Households that own good glasses and china want to see them, keep dust off them, and keep plainer things out of sight. They need a tall, free-standing glass display cabinet for a dining room, painted and moulded in a traditional style, with dark metal fittings on show. The upper part shows its contents; the part below about 700 mm hides them.

The cabinet often stands behind dining chairs, so its front must not reach far into the room when open. One fastening at a comfortable height must hold the whole front shut, from top to bottom, without a key. Children will hang on whatever stands open and pull at the handle. Broken glass must not leave long shards. The room is heated, with 35 to 65 % humidity through the year. Two people carry the cabinet in lying down and raise it in place.

| Need | Target or limit |
|---|---|
| Volume | 400 a year |
| Room in which it is raised | 2,400 mm high |
| Overall width, depth | 950 mm, 600 mm at most |
| Empty mass | 75 kg at most |
| Levels on show | four, each 250 mm clear |
| Load on every level | 15 kg, with 2 mm sag at most |
| Spare shelf supports | standard: 5 mm holes at 32 mm pitch |
| Front, when open | swings 90° or more; reaches 300 mm at most ahead of the body |
| Handle | 800 to 1,100 mm above the floor; 25 N at the fingers at most |
| Open door | 300 N hung on its free edge; 80 N at the handle, pushing it past its stop |
| Shut door | 200 N pull on the handle; 3 N m twist if the handle turns |
| Stability | stands on a 10° slope with its front open, empty or loaded |
| Factory cost | 900 dollars at most |

**Design reasoning**

**Standing up and staying up**

1. **Depth: 450 mm, set by tipping.** Open at 90°, about 13.5 kg of doors and bolt hangs some 345 mm ahead of mid-depth. In a 74 kg cabinet that moves the centre of mass forward by 13.5 × 345 / 74 = 63 mm, and the face frame and crown add 6 mm. Feet under the frame would reach 242 mm ahead of mid-depth and leave 173 mm. With the centre of mass 1,050 mm up, the cabinet would tip at atan(173 / 1,050), about 9°, and a pull of 74 × 9.81 × 190 / 955 = 144 N on the knob would bring it down. The owner gets an anti-tip bracket, but children may pull before it is fixed. The plinth therefore stands 100 mm ahead of the frame, with the front feet under it and a step closing its top. That leaves 273 mm, and the cabinet tips at about 14°. Its joints must be tested with every level loaded. A 400 mm body, 5 kg lighter, would still tip at a pull of 69 × 9.81 × 269 / 955 = 190 N, short of the 200 N. A body that filled the 600 mm overall would add over 8 kg, and the mass limit leaves about 1 kg.

2. **Height: 2,100 mm.** The plinth makes the cabinet 568 mm deep, so its diagonal is at most √(2,100² + 568²) = 2,175 mm, which swings up under 2,400 mm. At 2,350 mm tall the diagonal would be 2,418 mm and could jam.

3. **Width: 700 mm body, 832 mm over the crown.** A 6 mm glass shelf, 383 mm deep on a 650 mm span, sags 5 × 184 N × 650³ / (384 × 70,000 × 6,894) = 1.4 mm with its own weight. At the 950 mm limit the span is about 768 mm and the sag 2.3 mm, which would call for thicker, heavier glass.

**A front that is narrow when open**

4. **Two doors.** One door across the 560 mm opening would reach about 510 mm ahead of the frame. Two doors, each 276 mm wide, reach about 260 mm.

5. **Glass above, panel below.** Each door has a 156 × 1,166 mm light over a raised panel that shows for 476 mm of height. The middle rail hides the edge of the fixed shelf, so the division looks the same open or shut. Three glass shelves above it make four levels on show. Panes and shelves are toughened, so they crumble when broken.

6. **Pivots at foot and head.** A concealed hinge's 35 mm cup, set 3 mm in, ends 38 mm from the edge; the 46 mm stile has only 36 mm of solid wood beside its moulding. A pivot needs no cup, and the door's weight stands on the lower bush. The axis is 16 mm from the edge. A square front corner would swing at √(16² + 10²) = 18.9 mm, but the frame is 18.5 mm away. Rounded to R8, the edge clears by 2.2 mm.

**One knob for 1.8 m of door**

7. **A cremone bolt.** A latch at mid-height leaves the ends of 20 mm thick stiles free to warp. Separate bolts at top and bottom need two actions, one out of easy reach. Here a knob at 955 mm turns a pinion between two racks, which shoot one rod up and one down. The doors sit 20 mm behind the frame's face. A 20 mm meeting strip on the right door brings the rods level with the frame and laps the left door by 22.5 mm, so one bolt holds both.

8. **Half a turn.** Module 0.8 with 18 teeth gives a pitch radius of 7.2 mm and a stroke of π × 7.2 = 22.6 mm. The rods enter their keepers by 18 mm and draw back 4.6 mm clear. Their weights almost cancel across the pinion; a wave washer under the knob adds enough friction to hold any setting.

9. **Steel to suit the twist.** 3 N m on the knob puts 3 / 0.0072 = 417 N on one rack. Pinion and racks are therefore 42CrMo4 at 30 HRC. The rods see only about 60 MPa from it, where the rack's peg bears on them, so they are S235 bar, 14 × 7 mm.

10. **Castings on show.** Gear case, guides, keepers and knob are investment cast steel. Wax dies pay at 400 cabinets a year; pressure dies would not. The knob's 27 mm thick grip is fed through a 19 mm neck, 0.70 of its thickness, so that the neck stays open while most of the grip freezes.

**Wood that moves under paint**

11. **Plywood case, pine front.** Paint hides the species, so the cost aim rules out hardwood. Plywood hardly moves and can be glued in housings. Sides, back and the plinth's step are poplar plywood, a third lighter than the birch of the decks and lower shelf. The frame's pine corners are glued at their dowels only, and the crown's side lengths at their mitres only. The plinth's side lengths carry the front feet, so they are also glued to the case in a 20 mm band along their screws, narrow enough to let the rest of their width move. With every level loaded, about 340 N on each front foot puts some 0.24 MPa on that band. Raised panels are MDF, loose in their grooves.

**Making**

- Sides, decks, lower shelf, back, step: sawn from sheet; housings and grooves routed, edge holes drilled in a jig.
- Frame and doors: sawn from planed pine, routed, dowel holes in a jig. Door mouldings are mitred. Beads: mitred from planed strip. Raised panels: sawn from MDF and routed.
- Crown and plinth: one moulded section each, mitre-sawn, drilled from the flat back.
- Castings: backs of guides and keepers ground; the case's rack lanes and bore cut in one set-up.
- Racks: laser cut, ground to 5 mm so that they slide between case and cover, then toothed. Pinion: turned and hobbed. Gearbox cover: laser cut from steel sheet.
- Rods: sawn from bar, lap milled, tip ground, blackened and waxed.
- Bought: glass, pivots with bushes, shelf pins, glides, magnetic catch, buffers, bracket, wave washer, dowels, spacers, screws and brads.

**Assembly**

1. Glue the decks between the sides, then add the dowelled face frame.
2. Screw step and crown to the frame, glue the plinth round the step, and fit base rail and stops; spray the case; add catch, bracket, glides and bushes.
3. Glue each door round its loose panel; glue and screw the strip to the right door; spray; bed the pane and pin the beads.
4. Build the gearbox on the bench. Laying both racks against the outer ends of their lanes times them.
5. Lay rods and guides on the strip, drop the gearbox's pegs into the rods and screw it down.
6. Slide the doors between their pivots and screw them from behind. Add buffers and keepers.
7. Screw on the back. Pins and shelves are packed apart, with their sheet: once the cabinet is raised and its bracket fixed to the wall, push in the pins and tilt in the shelves.

**Check against the brief**

| Target | Verdict |
|---|---|
| 400 a year | Met: no process needs more volume |
| Raised in 2,400 mm | Met: 2,175 mm |
| Width, depth | Met: 832 mm over the crown and 568 mm over the plinth |
| Mass 75 kg | To be weighed: sides and back, 44 litres of poplar plywood at 450 kg/m³, make 20 kg and the rest 54 kg. That is about 74 kg, too close to the limit to count as met until a cabinet has been weighed. Birch at 680 kg/m³ would add 10 kg |
| Four levels, 250 mm clear | Met: 283 mm at the tightest, under the pins' collars |
| 15 kg, 2 mm sag | Met with the load spread evenly: 1.4 mm in glass, less in 18 mm plywood. All 15 kg at mid-span would bend the glass about 2.0 mm, with no margin |
| Shelf supports | Met: 5 mm holes, 32 mm pitch |
| Door swing, reach | Met: 100°, about 260 mm |
| Handle height | Met: 955 mm |
| 25 N at the fingers | To be tested: allowing 40 N at each rod and 0.1 N m of washer drag, 0.68 N m / 46 mm = 15 N |
| 300 N on open door | To be tested: 380 N with the door's weight puts 3 MPa on the pine sill, across its grain |
| 80 N past the stop | To be tested: 294 N on each pivot, 333 N on each small rubber buffer |
| 200 N pull | **Missed until the shelves are in**: without those 14 kg the cabinet tips at 60 × 9.81 × 280 / 955 = 173 N, so a sheet packed with the shelves tells those who raise it to fix the bracket first. A child may still pull before then, so the miss stays open: the buyer must be asked whether the sheet is enough or the cabinet needs ballast until the shelves are in. With its shelves, and the centre of mass 290 mm behind the feet's front edge, it tips at 74 × 9.81 × 290 / 955 = 220 N. To be tested: up to about 100 N on a keeper screw |
| 3 N m twist | To be tested: an estimated 425 MPa in the rack, against a yield of 750; 3 N m / 1.5 mm = 2,000 N on the knob's set screw |
| 10° slope | Met: atan(273 / 1,050), about 14°, when empty; atan(288 / 1,164), also about 14°, with 15 kg on the top glass shelf alone, centred 100 mm above it; at worst, with the shelves out, atan(240 / 1,050), about 13° |
| 35 to 65 % humidity | Not met yet: the head pivots' 1.3 mm of play is used up if the frame rails swell 0.9 %, and flat-sawn pine swells about 1.5 % over that range. Doors hung in dry air could bind, so the play must grow to over 2.1 mm and then be tested |
| Dust kept off | Not met yet: the strip covers the gap between the doors, but the 2.5 mm gaps at their foot, head and hinge edges need a seal, which isn't in the model |
| Cost | Not costed. Painted pine and plywood, shared moulding sections, stock bar and bought pivots serve it |

The glides don't adjust, so an uneven floor needs a shim. The first knob casting should be cut open to confirm that it is sound.

design.py (build123d, millimetres) builds the pieces and their assembly, and ends with product, the parts list, where each made piece names the folder of its shop programs. Its other words: bodies: what moves as one, the first standing still; joins: how the copies of a body hold; joints: a tree, each at 0 in the pose drawn; after: joints that move first; holds_by: the pair that keeps a setting, or hand, or load; stops: copies that meet at the end of a range; couples: gears, screws, belts and cables; order: each copy with the way it comes from, and how far; show: about six seconds of the product at work; carries: the load of its use; yearly: how many are made in a year; spec: the ratings, loads, sizes and flows of such a product. Part 1 of 2:

FILE: design.py
"""Glazed display cabinet with two doors and a cremone bolt."""
from math import acos, atan2, cos, degrees, hypot, pi, radians, sin, tan

from build123d import *


X, Y, Z = Vector(1, 0, 0), Vector(0, 1, 0), Vector(0, 0, 1)
LEFT, RIGHT = HANDS = -1, 1

# Case; heights count from the floor, depths from the face of the frame
HEIGHT, WIDTH = 2100, 700
DEPTH, GLIDE = 450, 3
BOARD, BACK_T = 18, 9
HOUSING, BACK_LAP, SIDE_LAP = 6, 12, 10  # housings and rebates
FIT, EASE = 0.2, 0.4  # play in glued joints and in dry ones
FRAME_W, SILL, LINTEL = 70, 124, 1939
FRAME_T = 40
OPENING, INSIDE, BACK_Y = WIDTH - 2 * FRAME_W, WIDTH - 2 * BOARD, DEPTH - BACK_T
FIXED_Z = 687
BOTTOM_Z, TOP_Z = SILL - BOARD, HEIGHT - 30
DECKS = BOTTOM_Z, FIXED_Z, TOP_Z  # undersides of bottom, fixed shelf and top
FRAME_RAILS = (GLIDE, SILL), (LINTEL, HEIGHT)
VEE_PITCH, VEE_COUNT, VEE_PAIR, VEE_DEPTH = 84, 8, 10, 1.5  # the back's grooves run in pairs, with a bead between
VEE_X = [(k - (VEE_COUNT - 1) / 2) * VEE_PITCH + s * VEE_PAIR / 2 for k in range(VEE_COUNT) for s in HANDS]
FRONT_GLIDES = [(s * (WIDTH - FRAME_W) / 2, -BOARD / 2) for s in HANDS]  # under the plinth
REAR_GLIDE = DEPTH - BOARD  # under the sides
STEP_W = 100  # the plinth stands this far ahead of the frame, so that it takes a harder pull to tip the cabinet

# Moulding sections; a third number is the radius of the arc that ends there, + clockwise
CROWN_H, PLINTH_H = 128, 85
CROWN = [(0, 0), (3, 0), (16, 12, 14), (16, 52), (36, 74, -50), (59, 98, 60), (59, 105), (66, 112, 7),
         (66, CROWN_H), (0, CROWN_H)]
PLINTH = [(0, 0), (BOARD, 0), (BOARD, 68), (11, 76, -9), (4, PLINTH_H, 10), (0, PLINTH_H)]
COVE, OVOLO, OGEE_W, LIP = 3, 4, 10, 9  # round the lights and the panels' fields
OGEE = [(OGEE_W, 0), (OGEE_W - COVE, COVE, -COVE), (OVOLO, COVE), (0, COVE + OVOLO, OVOLO), (0, LIP)]

# Shelves
GLASS_T, SHELF_PITCH = 6, 312
GLASS_Z = [998 + k * SHELF_PITCH for k in range(3)]
LOWER_Z, SHELF_Y, SHELF_PLAY = 400, 55, 3
PIN_D, PIN_DEPTH, PIN_PITCH, PIN_Y = 5, 10, 32, (85, 405)  # 32 mm system holes
PIN_HEAD, RIB_D = 8, 5.2
PINS = [(y, z - PIN_HEAD / 2) for z in GLASS_Z + [LOWER_Z] for y in PIN_Y]

# Doors; heights count from the door's foot, depths from its face
GAP, DOOR_T = 2.5, 20
SETBACK, DOOR_Z, DOOR_H = FRAME_T - DOOR_T, SILL + GAP, LINTEL - SILL - 2 * GAP
HINGE_STILE, MEETING_STILE, RAIL_W, STRIP_W = 46, 74, 56, 48
LIGHT_W, PANEL_H, FIELD_MARGIN = 156, 476, 28
PANE_H = DOOR_H - 3 * RAIL_W - PANEL_H
LIGHT_X = OPENING / 2 - GAP - HINGE_STILE - LIGHT_W / 2
PANEL_Z, PANE_Z = RAIL_W + PANEL_H / 2, DOOR_H - RAIL_W - PANE_H / 2
RAIL_Z = RAIL_W / 2, 1.5 * RAIL_W + PANEL_H, DOOR_H - RAIL_W / 2
PANEL_T, PANE_T, EDGE_ROOM, SPACER_T = 15, 4, 2, 2.5
GROOVE, REBATE = PANEL_T + EASE, DOOR_T  # the depths at which they end
TUCK, BEAD_T = OGEE_W - EDGE_ROOM, DOOR_T - LIP - PANE_T

# Fittings
PIVOT_X, PIVOT_Y = 16, DOOR_T / 2  # a door turns on a pivot at its foot and one at its head
PIVOTS = [(s * (OPENING / 2 - GAP - PIVOT_X), SETBACK + PIVOT_Y) for s in HANDS]
HEEL_R = 8  # keeps the hinge edge 2.2 clear of the frame as it swings
PIVOT_D, PIVOT_W, PIVOT_T, PIVOT_L, PIVOT_LIP = 8, 26, 3, 85, 4  # a lip of the stile hides the pivot
PIVOT_SCREWS = [(0, DOOR_T - PIVOT_Y + PIVOT_T, 26 + 24 * k) for k in range(3)]  # clear of the dowels
BUSH_D, BUSH_L, FLANGE_D, FLANGE_T = 10, 15, 16, 1
PIVOT_SEAT, END_PLAY = FLANGE_T + PIVOT_T - GAP, 1.3  # the play at the head lets the frame's rails swell
PIVOT_Z = PIVOT_SEAT, DOOR_H - PIVOT_SEAT - END_PLAY
BUFFER_D, BUFFER_T, BUFFER_Y = 10, 3, 6  # in the reveal, where the open door's rails meet it
BUFFER_RIM = PIVOT_X + GAP - BUFFER_T, SETBACK + PIVOT_Y - BUFFER_Y + BUFFER_D / 2  # from the pivot
SWING = degrees(atan2(*BUFFER_RIM) + acos(PIVOT_Y / hypot(*BUFFER_RIM)))
LEAF_T = 2  # of catch, strike and bracket
STOP_L, STOP_W, STOP_LAP, STOP_HOLES = 160, 45, 15, [(-50, 30), (50, 30)]
CATCH_X, CATCH_H, CATCH_HOLES = -35, 14, [(-12, 26), (12, 26)]
BRACKET_X, BRACKET_HOLE, WALL_HOLE = 84, 25, 6  # anti-tip bracket

# Bolt; its pieces lie with y along the rods and z out of the door
KNOB_Z, GUIDE_Z = 955, (532, 1452)
BODY_R, CASE_L, GUIDE_L, END_GUIDE_L, KEEPER_L = 14.5, 128, 70, 51, 28
EAR_X, EAR_D, EAR_H = 12.5, 8, 12
BAND = [(BODY_R, 0), (BODY_R, 1.5), (13.2, 3, -1.6)]  # half of the ring between a guide's ears
CASE_EARS, END_EAR, KEEPER_EAR = (-38, 38), END_GUIDE_L - GUIDE_L / 2, 17
KEEPER_Z = SILL - 2, LINTEL + 2
ROD_W, ROD_T = 14, 7  # round-edged steel bar, as half-round isn't stocked
ROD_LIFT, CHANNEL_W, CHANNEL_H = 0.25, ROD_W + 2 * EASE, 7.6  # the rod floats in its guides
ENGAGE, SOCKET = 18, 21
SOCKET_W, SOCKET_H = 18, 8  # the keeper's roof leaves room for paint; the door may swell 2 to either side
FLARE, FLARE_L = 1.5, 8  # the ramp in the keeper's mouth draws the door in
TIP_LAND, TIP_W, TIP_ANGLE = (1, 3), 8, 30  # four bevels lead the rod onto the frame and into its keeper
MODULE, TEETH, PRESSURE, BACKLASH, TURN = 0.8, 18, 20, 0.08, 180
PITCH, PITCH_R = pi * MODULE, MODULE * TEETH / 2
STROKE = PITCH_R * radians(TURN)
RACK_T, RACK_BACK, RACK_TAIL, RACK_HEAD, HEAD_W, RACK_R, PLAY = 5, 10.7, 4.5, 36, 4.5, 2, 0.1
RACK_GAPS = [k * PITCH for k in range(-1, 11)]
TONGUE_W, TONGUE_T, ROD_TAIL = 8, 2.5, 6  # the rack's tongue laps over the rod
PEG_D, PEG_L, PEG_Y, PEG_PLAY = 4, 2.2, 57, 0.2  # its peg drops into the rod as the case is set on the door
LAP_W, LAP_T = TONGUE_W + 1, PEG_L
CHAMBER_H, CHAMBER_STOCK = RACK_T + 2 * PLAY, 0.5
LANE_X, LANE_Y = (-TONGUE_W / 2 - 1, RACK_BACK + PLAY), (-RACK_TAIL - STROKE, RACK_HEAD)  # its ends stop the rack
COVER_W, COVER_L, COVER_T, COVER_R = 28, 2 * RACK_HEAD, 2, 6
COVER_HOLES = [(s * 10.5, -s * 30.5) for s in HANDS]  # in the two corners that the lanes leave free
JOURNAL_D, SPINDLE_D, SPINDLE_PLAY = 10, 8, 0.05  # the knob seats on the shoulder between them
STUB_D, STUB_PLAY, LEAD_IN = 6, 0.3, 0.3
BOSS_D, BOSS_H = 18, 18
WASHER_D, WASHER_BORE, WASHER_GAP = 16, 10.5, 0.7  # the shoulder sets the wave washer's squeeze
KNOB_L, KNOB_W = 46, 27
COLLAR_D, NECK_D = 22, 19
KNOB_RISE, KNOB_BORE, SET_D, SET_L, SET_Z, FLAT, FLAT_W = 27, 16, 4, 5, 4.5, 3, 5  # set screw on a flat
KNOB_SEAT = BOSS_H + WASHER_GAP
FLAT_Z = KNOB_SEAT + SET_Z + (SET_D - FLAT_W) / 2 + PLAY  # its wall keeps the knob on the shoulder
SPINDLE_END = KNOB_SEAT + KNOB_BORE - 3
UPPER_ROD = KEEPER_Z[1] + ENGAGE - KNOB_Z - PEG_Y  # from hole to tip
LOWER_ROD = KNOB_Z - PEG_Y - KEEPER_Z[0] + ENGAGE

# Fastenings as (diameter, length), and their places
BOLT_SCREW = 3, 25
BACK_SCREW, SHORT_SCREW, CASE_SCREW = (3, 25), (3.5, 16), (3.5, 30)
PIVOT_SCREW, STRIP_SCREW, LONG_SCREW, BRAD = (3.5, 20), (3.5, 35), (3.5, 55), (1.2, 20)
COVER_SCREW, COVER_TAP, HEAD_ROOM = (2.5, 6), 5, (7, 5)  # M2.5, its thread's depth, the room for its head
FRAME_DOWEL, DOOR_DOWEL, FRAME_DOWEL_PITCH, DOOR_DOWEL_PITCH = (10, 50), (8, 40), 64, 18
PILOT, CLEARANCE = {3: 2, 3.5: 2.5}, {2.5: 2.9, 3: 3.2, 3.5: 3.8}  # drills by screw size
FRONT_HOLES, RETURN_HOLES, CROWN_HOLE, PLINTH_HOLE = (-200, 0, 200), (-150, -50, 50, 150), 80, 40
TRIM_Z = GLIDE + PLINTH_HOLE, HEIGHT - CROWN_H + CROWN_HOLE
STEP_Z = GLIDE + PLINTH_H - BOARD
RAIL_HOLE_Z = STEP_Z + BOARD / 2, TRIM_Z[1]  # the frame's rails hold the step and the crown
BACK_Z = [250 + 425 * k for k in range(5)]
BACK_HOLES = [(s * (INSIDE + BACK_LAP) / 2, z) for s in HANDS for z in BACK_Z] + [(0, z + BOARD / 2) for z in DECKS]
BACK_HOLES += [(x, TRIM_Z[0]) for x in FRONT_HOLES]
STRIP_HOLES = [(13, DOOR_H / 2 + 540 * (k - 1.5)) for k in range(4)]
LONG_BRADS, SHORT_BRADS = (-420, 0, 420), (-45, 45)


def outline(points):
    """The face inside a list of corners and arcs."""
    with BuildSketch() as face:
        with BuildLine():
            for a, b in zip(points, points[1:] + points[:1]):
                if len(b) == 3:
                    RadiusArc(a[:2], b[:2], b[2])
                else:
                    Line(a[:2], b)
        make_face()
    return face.sketch


def block(xs, ys, zs, mode=Mode.ADD):
    """A box between two values on each axis."""
    with Locations(tuple((a + b) / 2 for a, b in (xs, ys, zs))):
        Box(*(abs(b - a) for a, b in (xs, ys, zs)), mode=mode)


def facing(way, points):
    """Places on a face that looks this way."""
    return [Plane(point, z_dir=way).location for point in points]


def holes(way, points, d, depth):
    with Locations(facing(way, points)):
        Hole(d / 2, depth)


def pilots(way, points, screw, grip):
    holes(way, points, PILOT[screw[0]], screw[1] - grip + 1)


def dowel_holes(way, points, dowel):
    holes(way, points, dowel[0], dowel[1] / 2 + 1)


def countersinks(way, points, screw, grip):
    with Locations(facing(way, points)):
        CounterSinkHole(CLEARANCE[screw[0]] / 2, screw[0], grip, 90)


def slots(way, points, screw, grip, along, travel):
    """Countersunk slots, by which a fitting is set."""
    d = screw[0]
    with BuildPart() as slot:
        with BuildSketch():
            SlotCenterToCenter(travel, 2 * d)
        extrude(amount=CLEARANCE[d] / 2 - d, taper=45)
        extrude(slot.faces().sort_by(Axis.Z)[0], grip - d + CLEARANCE[d] / 2)
    with Locations([Plane(point, along, way).location for point in points]):
        add(slot.part, mode=Mode.SUBTRACT)


# ---- Case

def side(hand):
    with BuildPart() as part:
        block((0, hand * BOARD), (FRAME_T - SIDE_LAP, DEPTH), (GLIDE, HEIGHT))
        block((0, hand * BACK_LAP), (BACK_Y, DEPTH), (0, HEIGHT), Mode.SUBTRACT)
        for z in DECKS:
            block((0, hand * HOUSING), (0, DEPTH), (z, z + BOARD + FIT), Mode.SUBTRACT)
        holes(-hand * X, [(0, y, z + k * PIN_PITCH) for y, z in PINS for k in (-1, 0, 1)], PIN_D, PIN_DEPTH)
        countersinks(-hand * X, [(0, DEPTH / 2 + y, z) for z in TRIM_Z for y in RETURN_HOLES], CASE_SCREW, BOARD)
        pilots(Y, [(hand * BACK_LAP / 2, BACK_Y, z) for z in BACK_Z], BACK_SCREW, BACK_T)
        holes(-Z, [(hand * BOARD / 2, REAR_GLIDE, GLIDE)], PIN_D, PIN_DEPTH)
    return part.part


def make_left_side():
    return side(LEFT)


def make_right_side():
    return side(RIGHT)


def deck(front):
    """A board that is housed in both sides."""
    block((-INSIDE / 2 - HOUSING, INSIDE / 2 + HOUSING), (front, BACK_Y), (0, BOARD))
    pilots(Y, [(0, BACK_Y, BOARD / 2)], BACK_SCREW, BACK_T)


def make_top():
    with BuildPart() as part:
        deck(FRAME_T)
        pilots(-Z, [(BRACKET_X, BACK_Y - BRACKET_HOLE, 0)], SHORT_SCREW, LEAF_T)
    return part.part


def make_bottom():
    with BuildPart() as part:
        deck(FRAME_T)
        pilots(Z, [(x, FRAME_T + y, BOARD) for x, y in STOP_HOLES], CASE_SCREW, BOARD)
    return part.part


def make_base_rail():  # carries the bottom's rear edge
    with BuildPart() as part:
        block((FIT - INSIDE / 2, INSIDE / 2 - FIT), (-FRAME_T, 0), (0, BOTTOM_Z - GLIDE))
        pilots(Y, [(x, 0, PLINTH_HOLE) for x in FRONT_HOLES], BACK_SCREW, BACK_T)
    return part.part


def make_fixed_shelf():
    with BuildPart() as part:
        deck(SHELF_Y)
        pilots(-Z, [(CATCH_X + x, FRAME_T + y, 0) for x, y in CATCH_HOLES], SHORT_SCREW, LEAF_T)
    return part.part


def shelf(thickness):
    with BuildPart() as part:
        with BuildSketch():
            Rectangle(INSIDE - 2 * SHELF_PLAY, BACK_Y - SHELF_Y - SHELF_PLAY, align=(Align.CENTER, Align.MIN))
        extrude(amount=thickness)
    return part.part


def make_lower_shelf():
    return shelf(BOARD)


def make_back():
    half = INSIDE / 2 + BACK_LAP - EASE
    with BuildPart() as part:
        with BuildSketch(Plane.XY.offset(GLIDE)):
            Rectangle(2 * half, BACK_T, align=(Align.CENTER, Align.MIN))
            with Locations([(x, 0) for x in VEE_X]):
                RegularPolygon(VEE_DEPTH, 4, mode=Mode.SUBTRACT)
        extrude(amount=HEIGHT - GLIDE)
        countersinks(Y, [(x, BACK_T, z) for x, z in BACK_HOLES], BACK_SCREW, BACK_T)
        holes(Y, [(BRACKET_X, BACK_T, TOP_Z - BRACKET_HOLE)], WALL_HOLE, BACK_T)
    return part.part


def frame_stile(hand):
    dowels = [(0, FRAME_T / 2, (lo + hi + s * FRAME_DOWEL_PITCH) / 2) for lo, hi in FRAME_RAILS for s in HANDS]
    with BuildPart() as part:
        block((0, hand * FRAME_W), (0, FRAME_T), (GLIDE, HEIGHT))
        block((hand * (FRAME_W - BOARD), hand * FRAME_W), (FRAME_T - SIDE_LAP, FRAME_T), (0, HEIGHT), Mode.SUBTRACT)
        dowel_holes(-hand * X, dowels, FRAME_DOWEL)
    return part.part


def make_left_frame_stile():
    return frame_stile(LEFT)


def make_right_frame_stile():
    return frame_stile(RIGHT)


def frame_rail(lo, hi, trim_z, ear_z):
    with BuildPart() as part:
        block((-OPENING / 2, OPENING / 2), (0, FRAME_T), (0, hi - lo))
        for end in HANDS:
            dowels = [(end * OPENING / 2, FRAME_T / 2, (hi - lo + s * FRAME_DOWEL_PITCH) / 2) for s in HANDS]
            dowel_holes(end * X, dowels, FRAME_DOWEL)
        countersinks(Y, [(x, FRAME_T, trim_z - lo) for x in FRONT_HOLES], LONG_SCREW, FRAME_T)
        pilots(-Y, [(s * EAR_X, 0, ear_z - lo) for s in HANDS], BOLT_SCREW, EAR_H)
    return part.part


def make_bottom_frame_rail():
    with BuildPart() as part:
        add(frame_rail(*FRAME_RAILS[0], RAIL_HOLE_Z[0], KEEPER_Z[0] - KEEPER_EAR))
        holes(Z, [(x, y, SILL - GLIDE) for x, y in PIVOTS], BUSH_D, BUSH_L + 1)
    return part.part


def make_top_frame_rail():
    with BuildPart() as part:
        add(frame_rail(*FRAME_RAILS[1], TRIM_Z[1], KEEPER_Z[1] + KEEPER_EAR))
        holes(-Z, PIVOTS, BUSH_D, BUSH_L + 1)
        pilots(Y, [(x, FRAME_T, y - STOP_LAP) for x, y in STOP_HOLES], CASE_SCREW, BOARD)
    return part.part


def trim(section, length, mitred, hole_xs, hole_z):
    """A moulding along x with its back on y = 0; mitred lists the ends that turn a corner."""
    out = max(point[0] for point in section)
    left, right = (end * (length / 2 + out * (end in mitred)) for end in HANDS)
    with BuildPart() as part:
        with BuildSketch(Plane((0, 0, 0), x_dir=-Y, z_dir=-X)):
            add(outline(section))
        extrude(amount=length, both=True)
        with BuildSketch():
            add(outline([(left, -out), (right, -out), (length / 2, 0), (-length / 2, 0)]))
        extrude(amount=length, both=True, mode=Mode.INTERSECT)
        if hole_xs:
            pilots(Y, [(x, 0, hole_z) for x in hole_xs], LONG_SCREW, FRAME_T)
    return part.part


def make_front_crown():
    return trim(CROWN, WIDTH, HANDS, FRONT_HOLES, CROWN_HOLE)


def make_left_crown():
    return trim(CROWN, DEPTH, [RIGHT], RETURN_HOLES, CROWN_HOLE)


def make_right_crown():
    return trim(CROWN, DEPTH, [LEFT], RETURN_HOLES, CROWN_HOLE)


def make_front_plinth():
    with BuildPart() as part:
        add(trim(PLINTH, WIDTH, HANDS, [], PLINTH_HOLE))
        holes(-Z, FRONT_GLIDES, PIN_D, PIN_DEPTH)
    return part.part


def make_left_plinth():
    return trim(PLINTH, DEPTH + STEP_W, [RIGHT], [x - STEP_W / 2 for x in RETURN_HOLES], PLINTH_HOLE)


def make_right_plinth():
    return trim(PLINTH, DEPTH + STEP_W, [LEFT], [x + STEP_W / 2 for x in RETURN_HOLES], PLINTH_HOLE)


def make_plinth_step():  # closes the plinth's top ahead of the frame
    with BuildPart() as part:
        block((-WIDTH / 2, WIDTH / 2), (-STEP_W, 0), (0, BOARD))
        pilots(Y, [(x, 0, BOARD / 2) for x in FRONT_HOLES], LONG_SCREW, FRAME_T)
    return part.part


def make_door_stop():
    with BuildPart() as part:
        block((-STOP_L / 2, STOP_L / 2), (0, STOP_W), (0, BOARD))
        countersinks(Z, [(x, y, BOARD) for x, y in STOP_HOLES], CASE_SCREW, BOARD)
    return part.part


# ---- Doors

def mitred_edge(length):
    """One side of a light, seen from the front: it widens from the sight edge at x = 0."""
    return outline([(0, -length / 2), (OGEE_W, -length / 2 - OGEE_W), (OGEE_W, length / 2 + OGEE_W), (0, length / 2)])


def sticking(length, slot):
    """The moulded, mitred edge of a stile or rail, with the groove or rebate behind it."""
    with BuildPart() as part:
        with BuildSketch(Plane.XZ):
            add(mitred_edge(length))
        extrude(amount=DOOR_T, dir=Y)
        with BuildSketch():
            add(outline(OGEE + [(OGEE_W, LIP), (OGEE_W, slot), (-1, slot), (-1, 0)]))
        extrude(amount=length, both=True, mode=Mode.SUBTRACT)
    return part.part


def stile(width, way):
    """A door stile whose wood lies this way from the sight edge."""
    block((way * OGEE_W, way * width), (0, DOOR_T), (0, DOOR_H))
    for z, length, slot in (PANEL_Z, PANEL_H, GROOVE), (PANE_Z, PANE_H, REBATE):
        add(Pos(0, 0, z) * Rot(0, 90 - 90 * way, 0) * sticking(length, slot))
    dowels = [(way * OGEE_W, DOOR_T / 2, z + s * DOOR_DOWEL_PITCH / 2) for z in RAIL_Z for s in HANDS]
    dowel_holes(-way * X, dowels, DOOR_DOWEL)


def hinge_stile(hand):
    with BuildPart() as part:
        stile(HINGE_STILE, hand)
        heel = part.faces().sort_by(Axis((0, 0, 0), hand * X))[-1]
        fillet(heel.edges().sort_by(Axis.Y)[0], HEEL_R)
        for end, z in zip(HANDS, PIVOT_Z):
            block((0, hand * HINGE_STILE), (PIVOT_LIP, DOOR_T), (z, z + end * PIVOT_T), Mode.SUBTRACT)
            screws = [(hand * (HINGE_STILE - PIVOT_X), DOOR_T, z - end * dz) for *_, dz in PIVOT_SCREWS]
            pilots(Y, screws, PIVOT_SCREW, PIVOT_T)
    return part.part


def make_left_hinge_stile():
    return hinge_stile(LEFT)


def make_right_hinge_stile():
    return hinge_stile(RIGHT)

def make_left_meeting_stile():
    strike = CATCH_X + LIGHT_X - LIGHT_W / 2, DOOR_T, FIXED_Z - CATCH_H / 2 - DOOR_Z
    with BuildPart() as part:
        stile(MEETING_STILE, RIGHT)
        pilots(Y, [strike], SHORT_SCREW, LEAF_T)
    return part.part


def make_right_meeting_stile():
    with BuildPart() as part:
        stile(MEETING_STILE, LEFT)
        countersinks(Y, [(x - LIGHT_X + LIGHT_W / 2, DOOR_T, z) for x, z in STRIP_HOLES], STRIP_SCREW, DOOR_T)
    return part.part


def door_rail(below, above):
    """below and above: the groove or rebate in that edge, or None for a plain edge."""
    half, edge = LIGHT_W / 2 + OGEE_W, RAIL_W / 2
    with BuildPart() as part:
        block((-half, half), (0, DOOR_T), (OGEE_W - edge if below else -edge, edge - OGEE_W if above else edge))
        for s, slot in zip(HANDS, (below, above)):
            if slot:
                add(Pos(0, 0, s * edge) * Rot(0, s * 90, 0) * sticking(LIGHT_W, slot))
        for end in HANDS:
            dowel_holes(end * X, [(end * half, DOOR_T / 2, s * DOOR_DOWEL_PITCH / 2) for s in HANDS], DOOR_DOWEL)
    return part.part


def make_bottom_door_rail():
    return door_rail(None, GROOVE)


def make_middle_door_rail():
    return door_rail(GROOVE, REBATE)


def make_top_door_rail():
    return door_rail(REBATE, None)

def make_raised_panel():
    waste = outline(OGEE + [(-2 * FIELD_MARGIN, LIP), (-2 * FIELD_MARGIN, 0)])
    with BuildPart() as part:
        with BuildSketch(Plane.XZ):
            Rectangle(LIGHT_W + 2 * TUCK, PANEL_H + 2 * TUCK)
        extrude(amount=-PANEL_T)
        for way, size in (X, LIGHT_W), (-X, LIGHT_W), (Z, PANEL_H), (-Z, PANEL_H):
            with BuildSketch(Plane(way * (FIELD_MARGIN - OGEE_W - size / 2), x_dir=way, z_dir=way.cross(Y))):
                add(waste)
            extrude(amount=PANEL_H, both=True, mode=Mode.SUBTRACT)
    return part.part


def bead(length):
    with BuildPart() as part:
        with BuildSketch(Plane.XZ):
            add(mitred_edge(length))
        extrude(amount=BEAD_T / 2, both=True)
    return part.part


def make_long_bead():
    return bead(PANE_H)


def make_short_bead():
    return bead(LIGHT_W)


def make_meeting_strip():
    ears = [END_EAR, DOOR_H - END_EAR] + [z - DOOR_Z for z in GUIDE_Z] + [KNOB_Z - DOOR_Z + y for y in CASE_EARS]
    with BuildPart() as part:
        block((-STRIP_W / 2, STRIP_W / 2), (0, SETBACK), (0, DOOR_H))
        with BuildSketch(Plane.XZ), Locations((0, KNOB_Z - DOOR_Z)):  # seat of the back cover
            RectangleRounded(COVER_W + 2 * EASE, COVER_L + 2 * EASE, COVER_R)
        extrude(amount=-COVER_T - EASE, mode=Mode.SUBTRACT)
        holes(-Y, [(x, 0, KNOB_Z - DOOR_Z + y) for x, y in COVER_HOLES], *HEAD_ROOM)
        pilots(-Y, [(s * EAR_X, 0, z) for z in ears for s in HANDS], BOLT_SCREW, EAR_H)
        pilots(Y, [(x, SETBACK, z) for x, z in STRIP_HOLES], STRIP_SCREW, DOOR_T)
    return part.part


# ---- Bolt

def baluster(end):
    """From the swell through a neck to the flared lip at y = end."""
    return [(10.5, end - 11, -60), (12.5, end - 4, 10), (11, end, -2.5), (0, end)]


def channel(start, end):
    """The rod's way under a casting."""
    with BuildPart() as part:
        with BuildSketch(Plane.XZ.offset(-end)):
            RectangleRounded(CHANNEL_W, 2 * CHANNEL_H, ROD_T / 2 + EASE)
        extrude(amount=end - start)
    return part.part


def saddle(profiles, ears, hollow):
    """A half-round casting over the rod, with a pair of screw ears at each y of ears.

    profiles: its outlines toward +y and -y; hollow: the room under it."""
    with BuildPart() as part:
        for s, profile in zip((1, -1), profiles):
            with BuildSketch(Plane((0, 0, 0), x_dir=s * X, z_dir=Z)):
                add(outline([(0, 0)] + profile))
            revolve(axis=Axis((0, 0, 0), -s * Y), revolution_arc=180)
        with BuildSketch(), Locations([(s * EAR_X, y) for y in ears for s in HANDS]):
            Circle(EAR_D / 2)
        extrude(amount=EAR_H)
        add(hollow, mode=Mode.SUBTRACT)
    return part.part


def ear_tops(ears=(0,)):
    return [(s * EAR_X, y, EAR_H) for y in ears for s in HANDS]


def mouth(end):
    """A plain barrel that ends in a bead at y = end."""
    return [(13, end - 4), (13, end, -2.5), (0, end)]


def middle_guide_casting():
    return saddle([BAND + baluster(GUIDE_L / 2)] * 2, [0], channel(-GUIDE_L, GUIDE_L))


def end_guide_casting():
    collar = BAND + [(13, END_EAR - 10), (13, END_EAR - 6, -2.5)] + mouth(END_EAR)
    return saddle([BAND + baluster(GUIDE_L / 2), collar], [0], channel(-GUIDE_L, GUIDE_L))


def socket():
    """The keeper's hollow: a flared mouth leads under a low, wide roof."""
    with BuildPart() as part:
        for depth, flare in (0, FLARE), (FLARE_L, 0), (SOCKET, 0):
            with BuildSketch(Plane.XZ.offset(KEEPER_EAR - depth)):
                RectangleRounded(SOCKET_W + 2 * flare, 2 * (SOCKET_H + flare), ROD_T / 2 + 2 * flare)
        loft(ruled=True)
        fillet(part.edges().group_by(Axis.Y)[-1], 1)
    return part.part


def keeper_casting():
    rise = KEEPER_L - KEEPER_EAR
    dome = [(14, 0), (8, rise - 2, -10), (0, rise, -18)]
    return saddle([dome, dome[:1] + mouth(KEEPER_EAR)], [0], socket())


def drilled(casting):
    with BuildPart() as part:
        add(casting)
        countersinks(Z, ear_tops(), BOLT_SCREW, EAR_H)
    return part.part


def make_middle_guide():
    return drilled(middle_guide_casting())


def make_end_guide():
    return drilled(end_guide_casting())


def make_keeper():
    return drilled(keeper_casting())


def chamber(stock=0):
    """The two racks' lanes in the gear case."""
    (x0, x1), (y0, y1) = LANE_X, LANE_Y
    with BuildPart() as part:
        with BuildSketch(), Locations([(s * (x0 + x1) / 2, s * (y0 + y1) / 2) for s in HANDS]):
            RectangleRounded(x1 - x0 - 2 * stock, y1 - y0 - 2 * stock, RACK_R)
        extrude(amount=CHAMBER_H - stock)
        if stock:
            fillet(part.edges().group_by(Axis.Z)[-1], 1)
    return part.part


def gear_case_casting():
    half = [(BODY_R, 0), (BODY_R, CASE_EARS[1])] + baluster(CASE_L / 2)
    with BuildPart() as part:
        add(saddle([half, half], CASE_EARS, channel(-CASE_L, CASE_L)))
        block((-BOSS_D / 2, BOSS_D / 2), (-STROKE, STROKE), (0, CHANNEL_H + 1))  # flat roof over the racks
        with BuildSketch():
            Circle(BOSS_D / 2)
        extrude(amount=BOSS_H)
        fillet(part.edges(Select.LAST).filter_by(GeomType.BSPLINE).filter_by_position(Axis.Y, -BOSS_D, BOSS_D), 1)
        add(chamber(CHAMBER_STOCK), mode=Mode.SUBTRACT)
    return part.part


def make_gear_case():
    with BuildPart() as part:
        add(gear_case_casting())
        add(chamber(), mode=Mode.SUBTRACT)
        holes(Z, [(0, 0, BOSS_H)], JOURNAL_D, BOSS_H)
        holes(-Z, COVER_HOLES, COVER_SCREW[0], COVER_TAP)
        countersinks(Z, ear_tops(CASE_EARS), BOLT_SCREW, EAR_H)
    return part.part


def knob_casting():
    with BuildPart() as part:
        with BuildSketch(Plane.XZ):  # collar and neck
            add(outline([(0, 0), (COLLAR_D / 2, 0), (COLLAR_D / 2, 2 * SET_Z), (NECK_D / 2, 12, 3.5),
                         (NECK_D / 2, KNOB_RISE), (0, KNOB_RISE)]))
        revolve(axis=Axis.Z)
        for length, width, z in (KNOB_L, KNOB_W, KNOB_RISE), (36, 18, KNOB_RISE + 6):  # grip and its raised middle
            with BuildSketch(Plane.XY.offset(z)):
                Ellipse(width / 2, length / 2)
                split(bisect_by=Plane.YZ)
            revolve(axis=Axis((0, 0, z), Y))
        fillet(part.edges().filter_by(GeomType.BSPLINE).filter_by_position(Axis.Z, 0, KNOB_RISE - 1), 1)
    return part.part


def make_knob():
    with BuildPart() as part:
        add(knob_casting())
        holes(-Z, [(0, 0, 0)], SPINDLE_D, KNOB_BORE)
        holes(-Y, [(0, -COLLAR_D / 2, SET_Z)], SET_D, COLLAR_D / 2)  # M4 set screw
    return part.part


def flank(r, s):
    """The point at radius r on one involute flank of the tooth that lies along x."""
    alpha = radians(PRESSURE)
    roll = acos(min(1, PITCH_R * cos(alpha) / r))
    angle = (PITCH / 2 - BACKLASH) / (2 * PITCH_R) + tan(alpha) - alpha - tan(roll) + roll
    return r * cos(angle), s * r * sin(angle)


def make_pinion():
    root, base, tip = PITCH_R - 1.25 * MODULE, PITCH_R * cos(radians(PRESSURE)), PITCH_R + MODULE
    with BuildSketch() as tooth:
        with BuildLine():
            for s in HANDS:
                Line((0, 0), flank(base, s))
                ThreePointArc(flank(base, s), flank(PITCH_R, s), flank(tip, s))
            ThreePointArc(flank(tip, -1), (tip, 0), flank(tip, 1))
        make_face()
    with BuildPart() as part:
        with BuildSketch(Plane.XY.offset(CHAMBER_H)):
            Circle(root)
            with PolarLocations(0, TEETH):
                add(tooth.sketch)
        extrude(amount=RACK_T, dir=-Z)
        for d, end in ((JOURNAL_D - SPINDLE_PLAY, KNOB_SEAT), (SPINDLE_D - SPINDLE_PLAY, SPINDLE_END),
                       (STUB_D - STUB_PLAY, STUB_PLAY - COVER_T)):
            with BuildSketch(Plane.XY.offset(CHAMBER_H)):
                Circle(d / 2)
            extrude(amount=end - CHAMBER_H)
        chamfer([part.edges().sort_by(Axis.Z)[k] for k in (0, -1)], LEAD_IN)
        with Locations((0, -FLAT, FLAT_Z)):  # seat of the set screw
            Box(SPINDLE_D, SPINDLE_D, FLAT_W, align=(Align.CENTER, Align.MAX, Align.CENTER), mode=Mode.SUBTRACT)
    return part.part


def rack_blank():
    """Bar, head and tongue, as they lie round the pinion's axis when the bolt is shot."""
    tips, neck, half = PITCH_R - MODULE, RACK_HEAD - HEAD_W, TONGUE_W / 2
    return [(tips, -RACK_TAIL), (tips, neck - RACK_R), (tips - RACK_R, neck, -RACK_R), (-half, neck), (-half, PEG_Y),
            (half, PEG_Y, half), (half, RACK_HEAD + RACK_R), (half + RACK_R, RACK_HEAD, -RACK_R),
            (RACK_BACK - RACK_R, RACK_HEAD), (RACK_BACK, RACK_HEAD - RACK_R, RACK_R),
            (RACK_BACK, RACK_R - RACK_TAIL), (RACK_BACK - RACK_R, -RACK_TAIL, RACK_R)]


def make_rack():  # ground to its thickness, so that it slides between case and cover
    widest = PITCH / 2 + BACKLASH + 2 * MODULE * tan(radians(PRESSURE))
    with BuildPart() as part:
        with BuildSketch():
            add(outline(rack_blank()))
            with Locations([(PITCH_R - MODULE, y) for y in RACK_GAPS]):
                Trapezoid(widest, 2.25 * MODULE, 90 - PRESSURE, rotation=-90, align=(Align.CENTER, Align.MIN),
                          mode=Mode.SUBTRACT)
        extrude(amount=RACK_T, dir=Z)
        block((-RACK_BACK, RACK_BACK), (RACK_HEAD, CASE_L), (0, RACK_T - TONGUE_T), Mode.SUBTRACT)
        with BuildSketch(Plane.XY.offset(RACK_T - TONGUE_T)), Locations((0, PEG_Y)):
            Circle((PEG_D - PEG_PLAY) / 2)
        extrude(amount=-PEG_L)
    return part.part


def make_back_cover():
    with BuildPart() as part:
        with BuildSketch():
            RectangleRounded(COVER_W, COVER_L, COVER_R)
            Circle(STUB_D / 2, mode=Mode.SUBTRACT)
            with Locations(COVER_HOLES):
                Circle(CLEARANCE[COVER_SCREW[0]] / 2, mode=Mode.SUBTRACT)
        extrude(amount=-COVER_T)
    return part.part


def rod(tip):
    ramp = ROD_T / tan(radians(TIP_ANGLE))
    with BuildPart() as part:
        with BuildSketch(Plane.XZ.offset(ROD_TAIL)):
            SlotOverall(ROD_W, ROD_T, align=(Align.CENTER, Align.MIN))
        extrude(amount=tip + ROD_TAIL, dir=Y)
        for across, land in (X, TIP_LAND), (Z, (-TIP_W / 2, TIP_W / 2)):  # lead-ins
            with BuildSketch(Plane((0, 0, 0), x_dir=Y, z_dir=across)):
                for s, v in zip(HANDS, land):
                    add(outline([(tip, v), (tip, v + s * ROD_T), (tip - ramp, v + s * ROD_T)]))
            extrude(amount=ROD_W, both=True, mode=Mode.SUBTRACT)
        with BuildSketch(Plane.XY.offset(LAP_T)):  # seat of the rack's tongue
            SlotCenterPoint((0, -ROD_TAIL), (0, 0), LAP_W)
        extrude(amount=ROD_T, mode=Mode.SUBTRACT)
        holes(Z, [(0, 0, LAP_T)], PEG_D, LAP_T)
    return part.part


def make_upper_rod():
    return rod(UPPER_ROD)


def make_lower_rod():
    return rod(LOWER_ROD)


# ---- Bought parts

def turned(profile):
    with BuildPart() as part:
        with BuildSketch(Plane.XZ):
            add(outline(profile))
        revolve(axis=Axis.Z)
    return part.part


def make_screw(d, length):
    with BuildPart() as part:
        add(turned([(0, 0), (0, -length), (0.1, -length), (d / 2, 1.2 * d - length), (d / 2, -d / 2), (d, 0)]))
        for turn in 0, 90:
            Box(d, d / 4, d * 0.8, rotation=(0, 0, turn), mode=Mode.SUBTRACT)
    return part.part


def make_dowel(d, length):
    r, h = d / 2, length / 2
    return turned([(0, -h), (r - 1, -h), (r, 1 - h), (r, h - 1), (r - 1, h), (0, h)])


def make_brad():
    d, length = BRAD
    return turned([(0, -length), (d / 2, d - length), (d / 2, -d), (0.8 * d, 0), (0, 0)])


def stud(head):  # its stem's ribs grip in a 5 mm hole; drawn plain, over the ribs
    return turned([(0, 1 - PIN_DEPTH), (RIB_D / 2, 1 - PIN_DEPTH), (RIB_D / 2, 0), *head])


def make_shelf_pin():  # the shelf lies on its sleeve and traps its collar
    return stud([(6, 0), (6, 1), (PIN_HEAD / 2, 1), (PIN_HEAD / 2, 12), (0, 12)])


def make_glide():
    return stud([(8, 0), (8, GLIDE), (0, GLIDE)])


def make_glass_shelf():
    return shelf(GLASS_T)


def make_pane():
    with BuildPart() as part:
        with BuildSketch(Plane.XZ):
            Rectangle(LIGHT_W + 2 * TUCK, PANE_H + 2 * TUCK)
        extrude(amount=-PANE_T)
    return part.part


def make_panel_spacer():  # squeezed by a fifth, it keeps the unglued panel centred
    with BuildPart() as part:
        block((OGEE_W - SPACER_T, OGEE_W), (LIP, PANEL_T), (-20, 20))
    return part.part


def make_wave_washer():  # drawn as the ring that its waves span between case and knob
    inner, outer = WASHER_BORE / 2, WASHER_D / 2
    return turned([(inner, 0), (outer, 0), (outer, WASHER_GAP), (inner, WASHER_GAP)])


def make_cover_screw():
    d, length = COVER_SCREW
    return turned([(0, -length), (d / 2, -length), (d / 2, 0), (d, 0), (d, 0.9), (1.5, 2.1, -2), (0, 2.1)])


def make_set_screw():
    with BuildPart() as part:
        add(turned([(0, -SET_L), (1.5, -SET_L), (SET_D / 2, 0.5 - SET_L), (SET_D / 2, 0), (0, 0)]))
        with BuildSketch():
            RegularPolygon(1, 6, major_radius=False)
        extrude(amount=-2, mode=Mode.SUBTRACT)
    return part.part


def make_door_pivot():  # an angle round the stile's end and back, with a pin
    back = DOOR_T - PIVOT_Y
    with BuildPart() as part:
        block((-PIVOT_W / 2, PIVOT_W / 2), (PIVOT_LIP + EASE - PIVOT_Y, back), (-PIVOT_T, 0))
        block((-PIVOT_W / 2, PIVOT_W / 2), (back, back + PIVOT_T), (-PIVOT_T, PIVOT_L))
        fillet(part.edges().group_by(Axis.Z)[0].sort_by(Axis.Y)[-1], PIVOT_T)
        with BuildSketch(Plane.XY.offset(-PIVOT_T)):
            Circle((PIVOT_D - FIT) / 2)
        extrude(amount=-BUSH_L)
        chamfer(part.edges().sort_by(Axis.Z)[0], 1)
        slots(Y, PIVOT_SCREWS, PIVOT_SCREW, PIVOT_T, X, 3)
    return part.part


def make_pivot_bush():  # its ribs grip in a 10 mm hole; drawn plain, over the ribs
    bore, ribs, flange = PIVOT_D / 2, (BUSH_D + FIT) / 2, FLANGE_D / 2
    return turned([(bore, -BUSH_L), (ribs, -BUSH_L), (ribs, 0), (flange, 0), (flange, FLANGE_T), (bore, FLANGE_T)])


def make_buffer():
    return turned([(0, 0), (0, -BUFFER_T), (BUFFER_D / 2, -BUFFER_T), (BUFFER_D / 2, 0)])


def make_magnetic_catch():
    with BuildPart() as part:
        block((-20, 20), (LEAF_T, 18), (-CATCH_H, 0))
        block((-20, 20), (18, 34), (-LEAF_T, 0))
        slots(-Z, [(x, y, -LEAF_T) for x, y in CATCH_HOLES], SHORT_SCREW, LEAF_T, Y, 5)
    return part.part


def make_strike_plate():
    with BuildPart() as part:
        with BuildSketch(Plane.ZX):
            Circle(CATCH_H / 2)
        extrude(amount=LEAF_T)
        countersinks(Y, [(0, LEAF_T, 0)], SHORT_SCREW, LEAF_T)
    return part.part


def make_wall_bracket():
    with BuildPart() as part:
        block((-10, 10), (-40, 0), (-LEAF_T, 0))
        block((-10, 10), (-LEAF_T, 0), (-40, 0))
        countersinks(-Z, [(0, -BRACKET_HOLE, -LEAF_T)], SHORT_SCREW, LEAF_T)
        holes(Y, [(0, 0, -BRACKET_HOLE)], WALL_HOLE, LEAF_T)
    return part.part


if __name__ == "__main__":
    doors = [Pos(s * LIGHT_X, SETBACK, DOOR_Z) for s in HANDS]
    returns = [Pos(s * WIDTH / 2, DEPTH / 2, 0) * Rot(0, 0, s * 90) for s in HANDS]
    crown, plinth = Pos(0, 0, HEIGHT - CROWN_H), Pos(0, 0, GLIDE)
    stops = [Pos(0, FRAME_T, SILL), Pos(0, FRAME_T, LINTEL - STOP_LAP) * Rot(-90, 0, 180)]
    catch, strike = Pos(CATCH_X, FRAME_T, FIXED_Z), Pos(CATCH_X, FRAME_T, FIXED_Z - CATCH_H / 2)
    bracket = Pos(BRACKET_X, BACK_Y, TOP_Z)
    pivots = [Pos(x, y, DOOR_Z + z) * Rot(0, turn, 0) for x, y in PIVOTS for z, turn in zip(PIVOT_Z, (0, 180))]
    bushes = [Pos(x, y, z) * Rot(0, turn, 0) for x, y in PIVOTS for z, turn in ((SILL, 0), (LINTEL, 180))]
    buffers = [p for s in HANDS for p in facing(s * X, [(s * OPENING / 2, BUFFER_Y, DOOR_Z + z) for z in RAIL_Z[::2]])]
    lights = [door * Pos(0, DOOR_T - BEAD_T / 2, PANE_Z) for door in doors]
    long_beads = [light * Rot(0, turn, 0) * Pos(LIGHT_W / 2, 0, 0) for light in lights for turn in (180, 0)]
    short_beads = [light * Rot(0, turn, 0) * Pos(PANE_H / 2, 0, 0) for light in lights for turn in (90, -90)]
    spacers = [door * Pos(0, 0, PANEL_Z) * Rot(0, turn, 0) * Pos(size / 2, 0, 0)
               for door in doors for turn, size in ((180, LIGHT_W), (90, PANEL_H), (-90, PANEL_H), (0, LIGHT_W))]
    brads = [p * q for p in long_beads for q in facing(-X, [(0, 0, z) for z in LONG_BRADS])]
    brads += [p * q for p in short_beads for q in facing(-X, [(0, 0, z) for z in SHORT_BRADS])]
    frame_dowels = facing(X, [(end * OPENING / 2, FRAME_T / 2, (lo + hi + s * FRAME_DOWEL_PITCH) / 2)
                              for end in HANDS for lo, hi in FRAME_RAILS for s in HANDS])

    door_dowels = facing(X, [(end * (LIGHT_W / 2 + OGEE_W), DOOR_T / 2, z + s * DOOR_DOWEL_PITCH / 2)
                             for end in HANDS for z in RAIL_Z for s in HANDS])
    pins = [p for s in HANDS for p in facing(-s * X, [(s * INSIDE / 2, y, z) for y, z in PINS])]
    glides = [plinth * p for p in facing(-Z, [(x, y - STEP_W) for x, y in FRONT_GLIDES]
                                         + [(s * (WIDTH - BOARD) / 2, REAR_GLIDE) for s in HANDS])]

    up, down = Rot(90, 0, 0), Rot(90, 0, 180)
    case, inverted = Pos(0, 0, KNOB_Z) * up, Pos(0, 0, KNOB_Z) * down
    guides = [Pos(0, 0, z) * up for z in GUIDE_Z]
    end_guides = [Pos(0, 0, DOOR_Z + END_EAR) * up, Pos(0, 0, DOOR_Z + DOOR_H - END_EAR) * down]
    keepers = [Pos(0, 0, KEEPER_Z[0] - KEEPER_EAR) * down, Pos(0, 0, KEEPER_Z[1] + KEEPER_EAR) * up]

    bolt_screws = [case * Pos(q) for q in ear_tops(CASE_EARS)]
    bolt_screws += [p * Pos(q) for p in guides + end_guides + keepers for q in ear_tops()]

    case_screws = [p for s in HANDS
                   for p in facing(-s * X, [(s * INSIDE / 2, DEPTH / 2 + y, z) for z in TRIM_Z for y in RETURN_HOLES])]
    case_screws += [p * Pos(x, y, BOARD) for p in stops for x, y in STOP_HOLES]
    pivot_screws = [p * q for p in pivots for q in facing(Y, PIVOT_SCREWS)]
    cover_screws = [case * q for q in facing(-Z, [(x, y, -COVER_T) for x, y in COVER_HOLES])]
    short_screws = [catch * q for q in facing(-Z, [(x, y, -LEAF_T) for x, y in CATCH_HOLES])]
    short_screws += [bracket * Pos(0, -BRACKET_HOLE, -LEAF_T) * Rot(180, 0, 0),
                     strike * Pos(0, LEAF_T, 0) * Rot(-90, 0, 0)]
    long_screws = facing(Y, [(x, FRAME_T, z) for z in RAIL_HOLE_Z for x in FRONT_HOLES])
    strip_screws = facing(Y, [(x, FRAME_T, DOOR_Z + z) for x, z in STRIP_HOLES])
    back_screws = facing(Y, [(x, DEPTH, z) for x, z in BACK_HOLES])

    def each(places, piece):
        return [place * piece for place in places]

    assembly = Compound(children=[
        Pos(-INSIDE / 2, 0, 0) * make_left_side(),  # Left side-1
        Pos(INSIDE / 2, 0, 0) * make_right_side(),  # Right side-1
        Pos(0, 0, TOP_Z) * make_top(),  # Top-1
        Pos(0, 0, BOTTOM_Z) * make_bottom(),  # Bottom-1
        Pos(0, BACK_Y, GLIDE) * make_base_rail(),  # Base rail-1
        Pos(0, 0, FIXED_Z) * make_fixed_shelf(),  # Fixed shelf-1
        Pos(0, BACK_Y, 0) * make_back(),  # Back-1
        Pos(-OPENING / 2, 0, 0) * make_left_frame_stile(),  # Left frame stile-1
        Pos(OPENING / 2, 0, 0) * make_right_frame_stile(),  # Right frame stile-1
        Pos(0, 0, GLIDE) * make_bottom_frame_rail(),  # Bottom frame rail-1
        Pos(0, 0, LINTEL) * make_top_frame_rail(),  # Top frame rail-1
        crown * make_front_crown(),  # Front crown-1
        crown * returns[0] * make_left_crown(),  # Left crown-1
        crown * returns[1] * make_right_crown(),  # Right crown-1
        Pos(0, 0, STEP_Z) * make_plinth_step(),  # Plinth step-1
        plinth * Pos(0, -STEP_W, 0) * make_front_plinth(),  # Front plinth-1
        plinth * Pos(0, -STEP_W / 2, 0) * returns[0] * make_left_plinth(),  # Left plinth-1
        plinth * Pos(0, -STEP_W / 2, 0) * returns[1] * make_right_plinth(),  # Right plinth-1
        *each(stops, make_door_stop()),  # Door stop
        Pos(0, SHELF_Y, LOWER_Z) * make_lower_shelf(),  # Lower shelf-1
        *each([Pos(0, SHELF_Y, z) for z in GLASS_Z], make_glass_shelf()),  # Glass shelf
        doors[0] * Pos(-LIGHT_W / 2, 0, 0) * make_left_hinge_stile(),  # Left hinge stile-1
        doors[0] * Pos(LIGHT_W / 2, 0, 0) * make_left_meeting_stile(),  # Left meeting stile-1
        doors[1] * Pos(-LIGHT_W / 2, 0, 0) * make_right_meeting_stile(),  # Right meeting stile-1
        doors[1] * Pos(LIGHT_W / 2, 0, 0) * make_right_hinge_stile(),  # Right hinge stile-1
        *each(doors, Pos(0, 0, RAIL_Z[0]) * make_bottom_door_rail()),  # Bottom door rail
        *each(doors, Pos(0, 0, RAIL_Z[1]) * make_middle_door_rail()),  # Middle door rail
        *each(doors, Pos(0, 0, RAIL_Z[2]) * make_top_door_rail()),  # Top door rail
        *each(doors, Pos(0, 0, PANEL_Z) * make_raised_panel()),  # Raised panel
        *each(spacers, make_panel_spacer()),  # Panel spacer
        *each(doors, Pos(0, LIP, PANE_Z) * make_pane()),  # Pane
        *each(long_beads, make_long_bead()),  # Long bead
        *each(short_beads, make_short_bead()),  # Short bead
        Pos(0, 0, DOOR_Z) * make_meeting_strip(),  # Meeting strip-1
        case * make_back_cover(),  # Back cover-1
        case * make_pinion(),  # Pinion-1
        *each([case, inverted], Pos(0, 0, PLAY) * make_rack()),  # Rack
        case * Pos(0, PEG_Y, ROD_LIFT) * make_upper_rod(),  # Upper rod-1
        inverted * Pos(0, PEG_Y, ROD_LIFT) * make_lower_rod(),  # Lower rod-1
        case * make_gear_case(),  # Gear case-1
        *each(guides, make_middle_guide()),  # Middle guide
        *each(end_guides, make_end_guide()),  # End guide
        *each(keepers, make_keeper()),  # Keeper
        case * Pos(0, 0, BOSS_H) * make_wave_washer(),  # Wave washer-1
        case * Pos(0, 0, KNOB_SEAT) * make_knob(),  # Knob-1
        case * Pos(0, -FLAT - SET_L, KNOB_SEAT + SET_Z) * Rot(90, 0, 0) * make_set_screw(),  # Set screw-1
        *each(pivots, make_door_pivot()),  # Door pivot
        *each(bushes, make_pivot_bush()),  # Pivot bush
        *each(buffers, make_buffer()),  # Buffer
        catch * make_magnetic_catch(),  # Magnetic catch-1
        strike * make_strike_plate(),  # Strike plate-1
        bracket * make_wall_bracket(),  # Wall bracket-1
        *each(pins, make_shelf_pin()),  # Shelf pin
        *each(glides, make_glide()),  # Glide
        *each(frame_dowels, make_dowel(*FRAME_DOWEL)),  # Frame dowel
        *each([door * p for door in doors for p in door_dowels], make_dowel(*DOOR_DOWEL)),  # Door dowel
        *each(brads, make_brad()),  # Brad
        *each(bolt_screws, make_screw(*BOLT_SCREW)),  # Bolt screw
        *each(case_screws, make_screw(*CASE_SCREW)),  # Case screw
        *each(cover_screws, make_cover_screw()),  # Cover screw
        *each(pivot_screws, make_screw(*PIVOT_SCREW)),  # Hinge screw
        *each(short_screws, make_screw(*SHORT_SCREW)),  # Short screw
        *each(long_screws, make_screw(*LONG_SCREW)),  # Long screw
        *each(strip_screws, make_screw(*STRIP_SCREW)),  # Strip screw
        *each(back_screws, make_screw(*BACK_SCREW)),  # Back screw
    ])


def copies(name, count, batch=0):
    """The names in one batch of a piece's copies."""
    return [f"{name}-{batch * count + k + 1}" for k in range(count)]


def made(material, finish, *names):
    return {name: {"folder": name.lower().replace(" ", "_"), "material": material, "finish": finish} for name in names}


def bought(what, material, finish):
    return {"bought": what, "material": material, "finish": finish}


def wood_screw(size, finish="zinc steel"):
    return {"bought": "WOOD {}x{}".format(*size), "finish": finish}


def put(names, way, travel=60):
    return {"put": names, "from": way, "travel": travel}


def door(k, stiles):
    """The steps and joins of the left (0) or right (1) door."""
    rails = [f"{name} door rail-{k + 1}" for name in ("Bottom", "Middle", "Top")]
    dowels = [copies("Door dowel", 6, 2 * k + j) for j in (0, 1)]
    pane, spacers = f"Pane-{k + 1}", copies("Panel spacer", 4, k)
    steps = [{"put": stiles[:1]}, put(dowels[0], X), put(rails, X), put(spacers[:3], X, 200),
             put([f"Raised panel-{k + 1}"], X, 200), put(dowels[1] + spacers[3:], X), put(stiles[1:], X), put([pane], Y),
             put(copies("Long bead", 2, k), Y), put(copies("Short bead", 2, k), Y),
             put(copies("Brad", 3, 2 * k), X), put(copies("Brad", 3, 2 * k + 1), -X),
             put(copies("Brad", 2, 2 * k + 6), Z), put(copies("Brad", 2, 2 * k + 7), -Z)]
    glued = [(a, b) for a in stiles for b in rails + [pane]]  # the pane lies on a thin silicone bed
    glued += [(dowel, b) for a, row in zip(stiles, dowels) for j, dowel in enumerate(row) for b in (a, rails[j // 2])]
    return steps, glued + [*zip(spacers, [stiles[0], *rails[:2], stiles[1]])]


# Each wooden piece lists its paint; case and doors are glued up, their edges eased 1 mm, and then sprayed
WHITE, BLACK = "#ebe3dc paint", "#3a3432 paint"
HINGE = "pivot hinge for inset doors: slotted 3 mm steel angle with an 8 mm pin, and a flanged knock-in bush"
sides, decks = ["Left side-1", "Right side-1"], ["Bottom-1", "Fixed shelf-1", "Top-1"]
frame_stiles, frame_rails = ["Left frame stile-1", "Right frame stile-1"], ["Bottom frame rail-1", "Top frame rail-1"]
shelves = copies("Glass shelf", 3) + ["Lower shelf-1"]
knob, upper, lower = ["Pinion-1", "Knob-1", "Set screw-1"], ["Rack-1", "Upper rod-1"], ["Rack-2", "Lower rod-1"]

left_steps, left_glued = door(0, ["Left hinge stile-1", "Left meeting stile-1"])
left_steps += [put(["Strike plate-1"], Y), put(["Short screw-4"], Y)]
right_steps, right_glued = door(1, ["Right meeting stile-1", "Right hinge stile-1"])
right_steps += [put(["Meeting strip-1"], -Y), put(copies("Strip screw", 4), Y), put(["Upper rod-1", "Lower rod-1"], -Y),
                put(copies("Middle guide", 2) + copies("End guide", 2), -Y), put(copies("Bolt screw", 12)[4:], -Y),
                put(["@gearbox"], -Y), put(copies("Bolt screw", 4), -Y)]
# The gearbox is built and tried on the bench. Laying both racks against the outer ends of their lanes times them;
# teeth, lanes, journal, the pinion's face and the washer are greased.
gearbox_steps = [{"put": ["Gear case-1"]}, put(["Pinion-1"], Y), put(copies("Rack", 2), Y), put(["Back cover-1"], Y),
                 put(copies("Cover screw", 2), Y), put(["Wave washer-1"], -Y), put(["Knob-1"], -Y),
                 put(["Set screw-1"], -Z, 10)]

glued = left_glued + right_glued + [("Meeting strip-1", "Right meeting stile-1")]
glued += [(a, b) for a in sides for b in decks] + [("Base rail-1", "Bottom-1")]
glued += [*zip(sides, frame_stiles), *zip(decks[::2], frame_rails), ("Front crown-1", frame_rails[1])]
glued += [("Plinth step-1", f"{place} plinth-1") for place in ("Front", "Left", "Right")]
# The plinth's returns carry the front feet: they are glued to the sides in a 20 mm band along their screws
glued += [*zip(["Left plinth-1", "Right plinth-1"], sides)]
# Wide pine must move: the frame's corners are glued at their dowels only, the crown's returns at their mitres only
glued += [(a, b) for j, a in enumerate(copies("Frame dowel", 8))
          for b in (frame_stiles[j // 4], frame_rails[j // 2 % 2])]
glued += [(f"{hand} {kind}-1", f"Front {kind}-1") for hand in ("Left", "Right") for kind in ("plinth", "crown")]
glued += [(a, frame_stiles[j // 2]) for j, a in enumerate(copies("Buffer", 4))]
glued += [("Set screw-1", "Knob-1")]  # thread-locking compound

product = {
    "name": "Glazed display cabinet with cremone bolt",
    "yearly": 400,
    "pieces": {
        **made("poplar plywood", WHITE, "Left side", "Right side", "Back", "Plinth step"),  # for its low mass
        **made("birch plywood", WHITE, "Top", "Bottom", "Fixed shelf", "Lower shelf"),
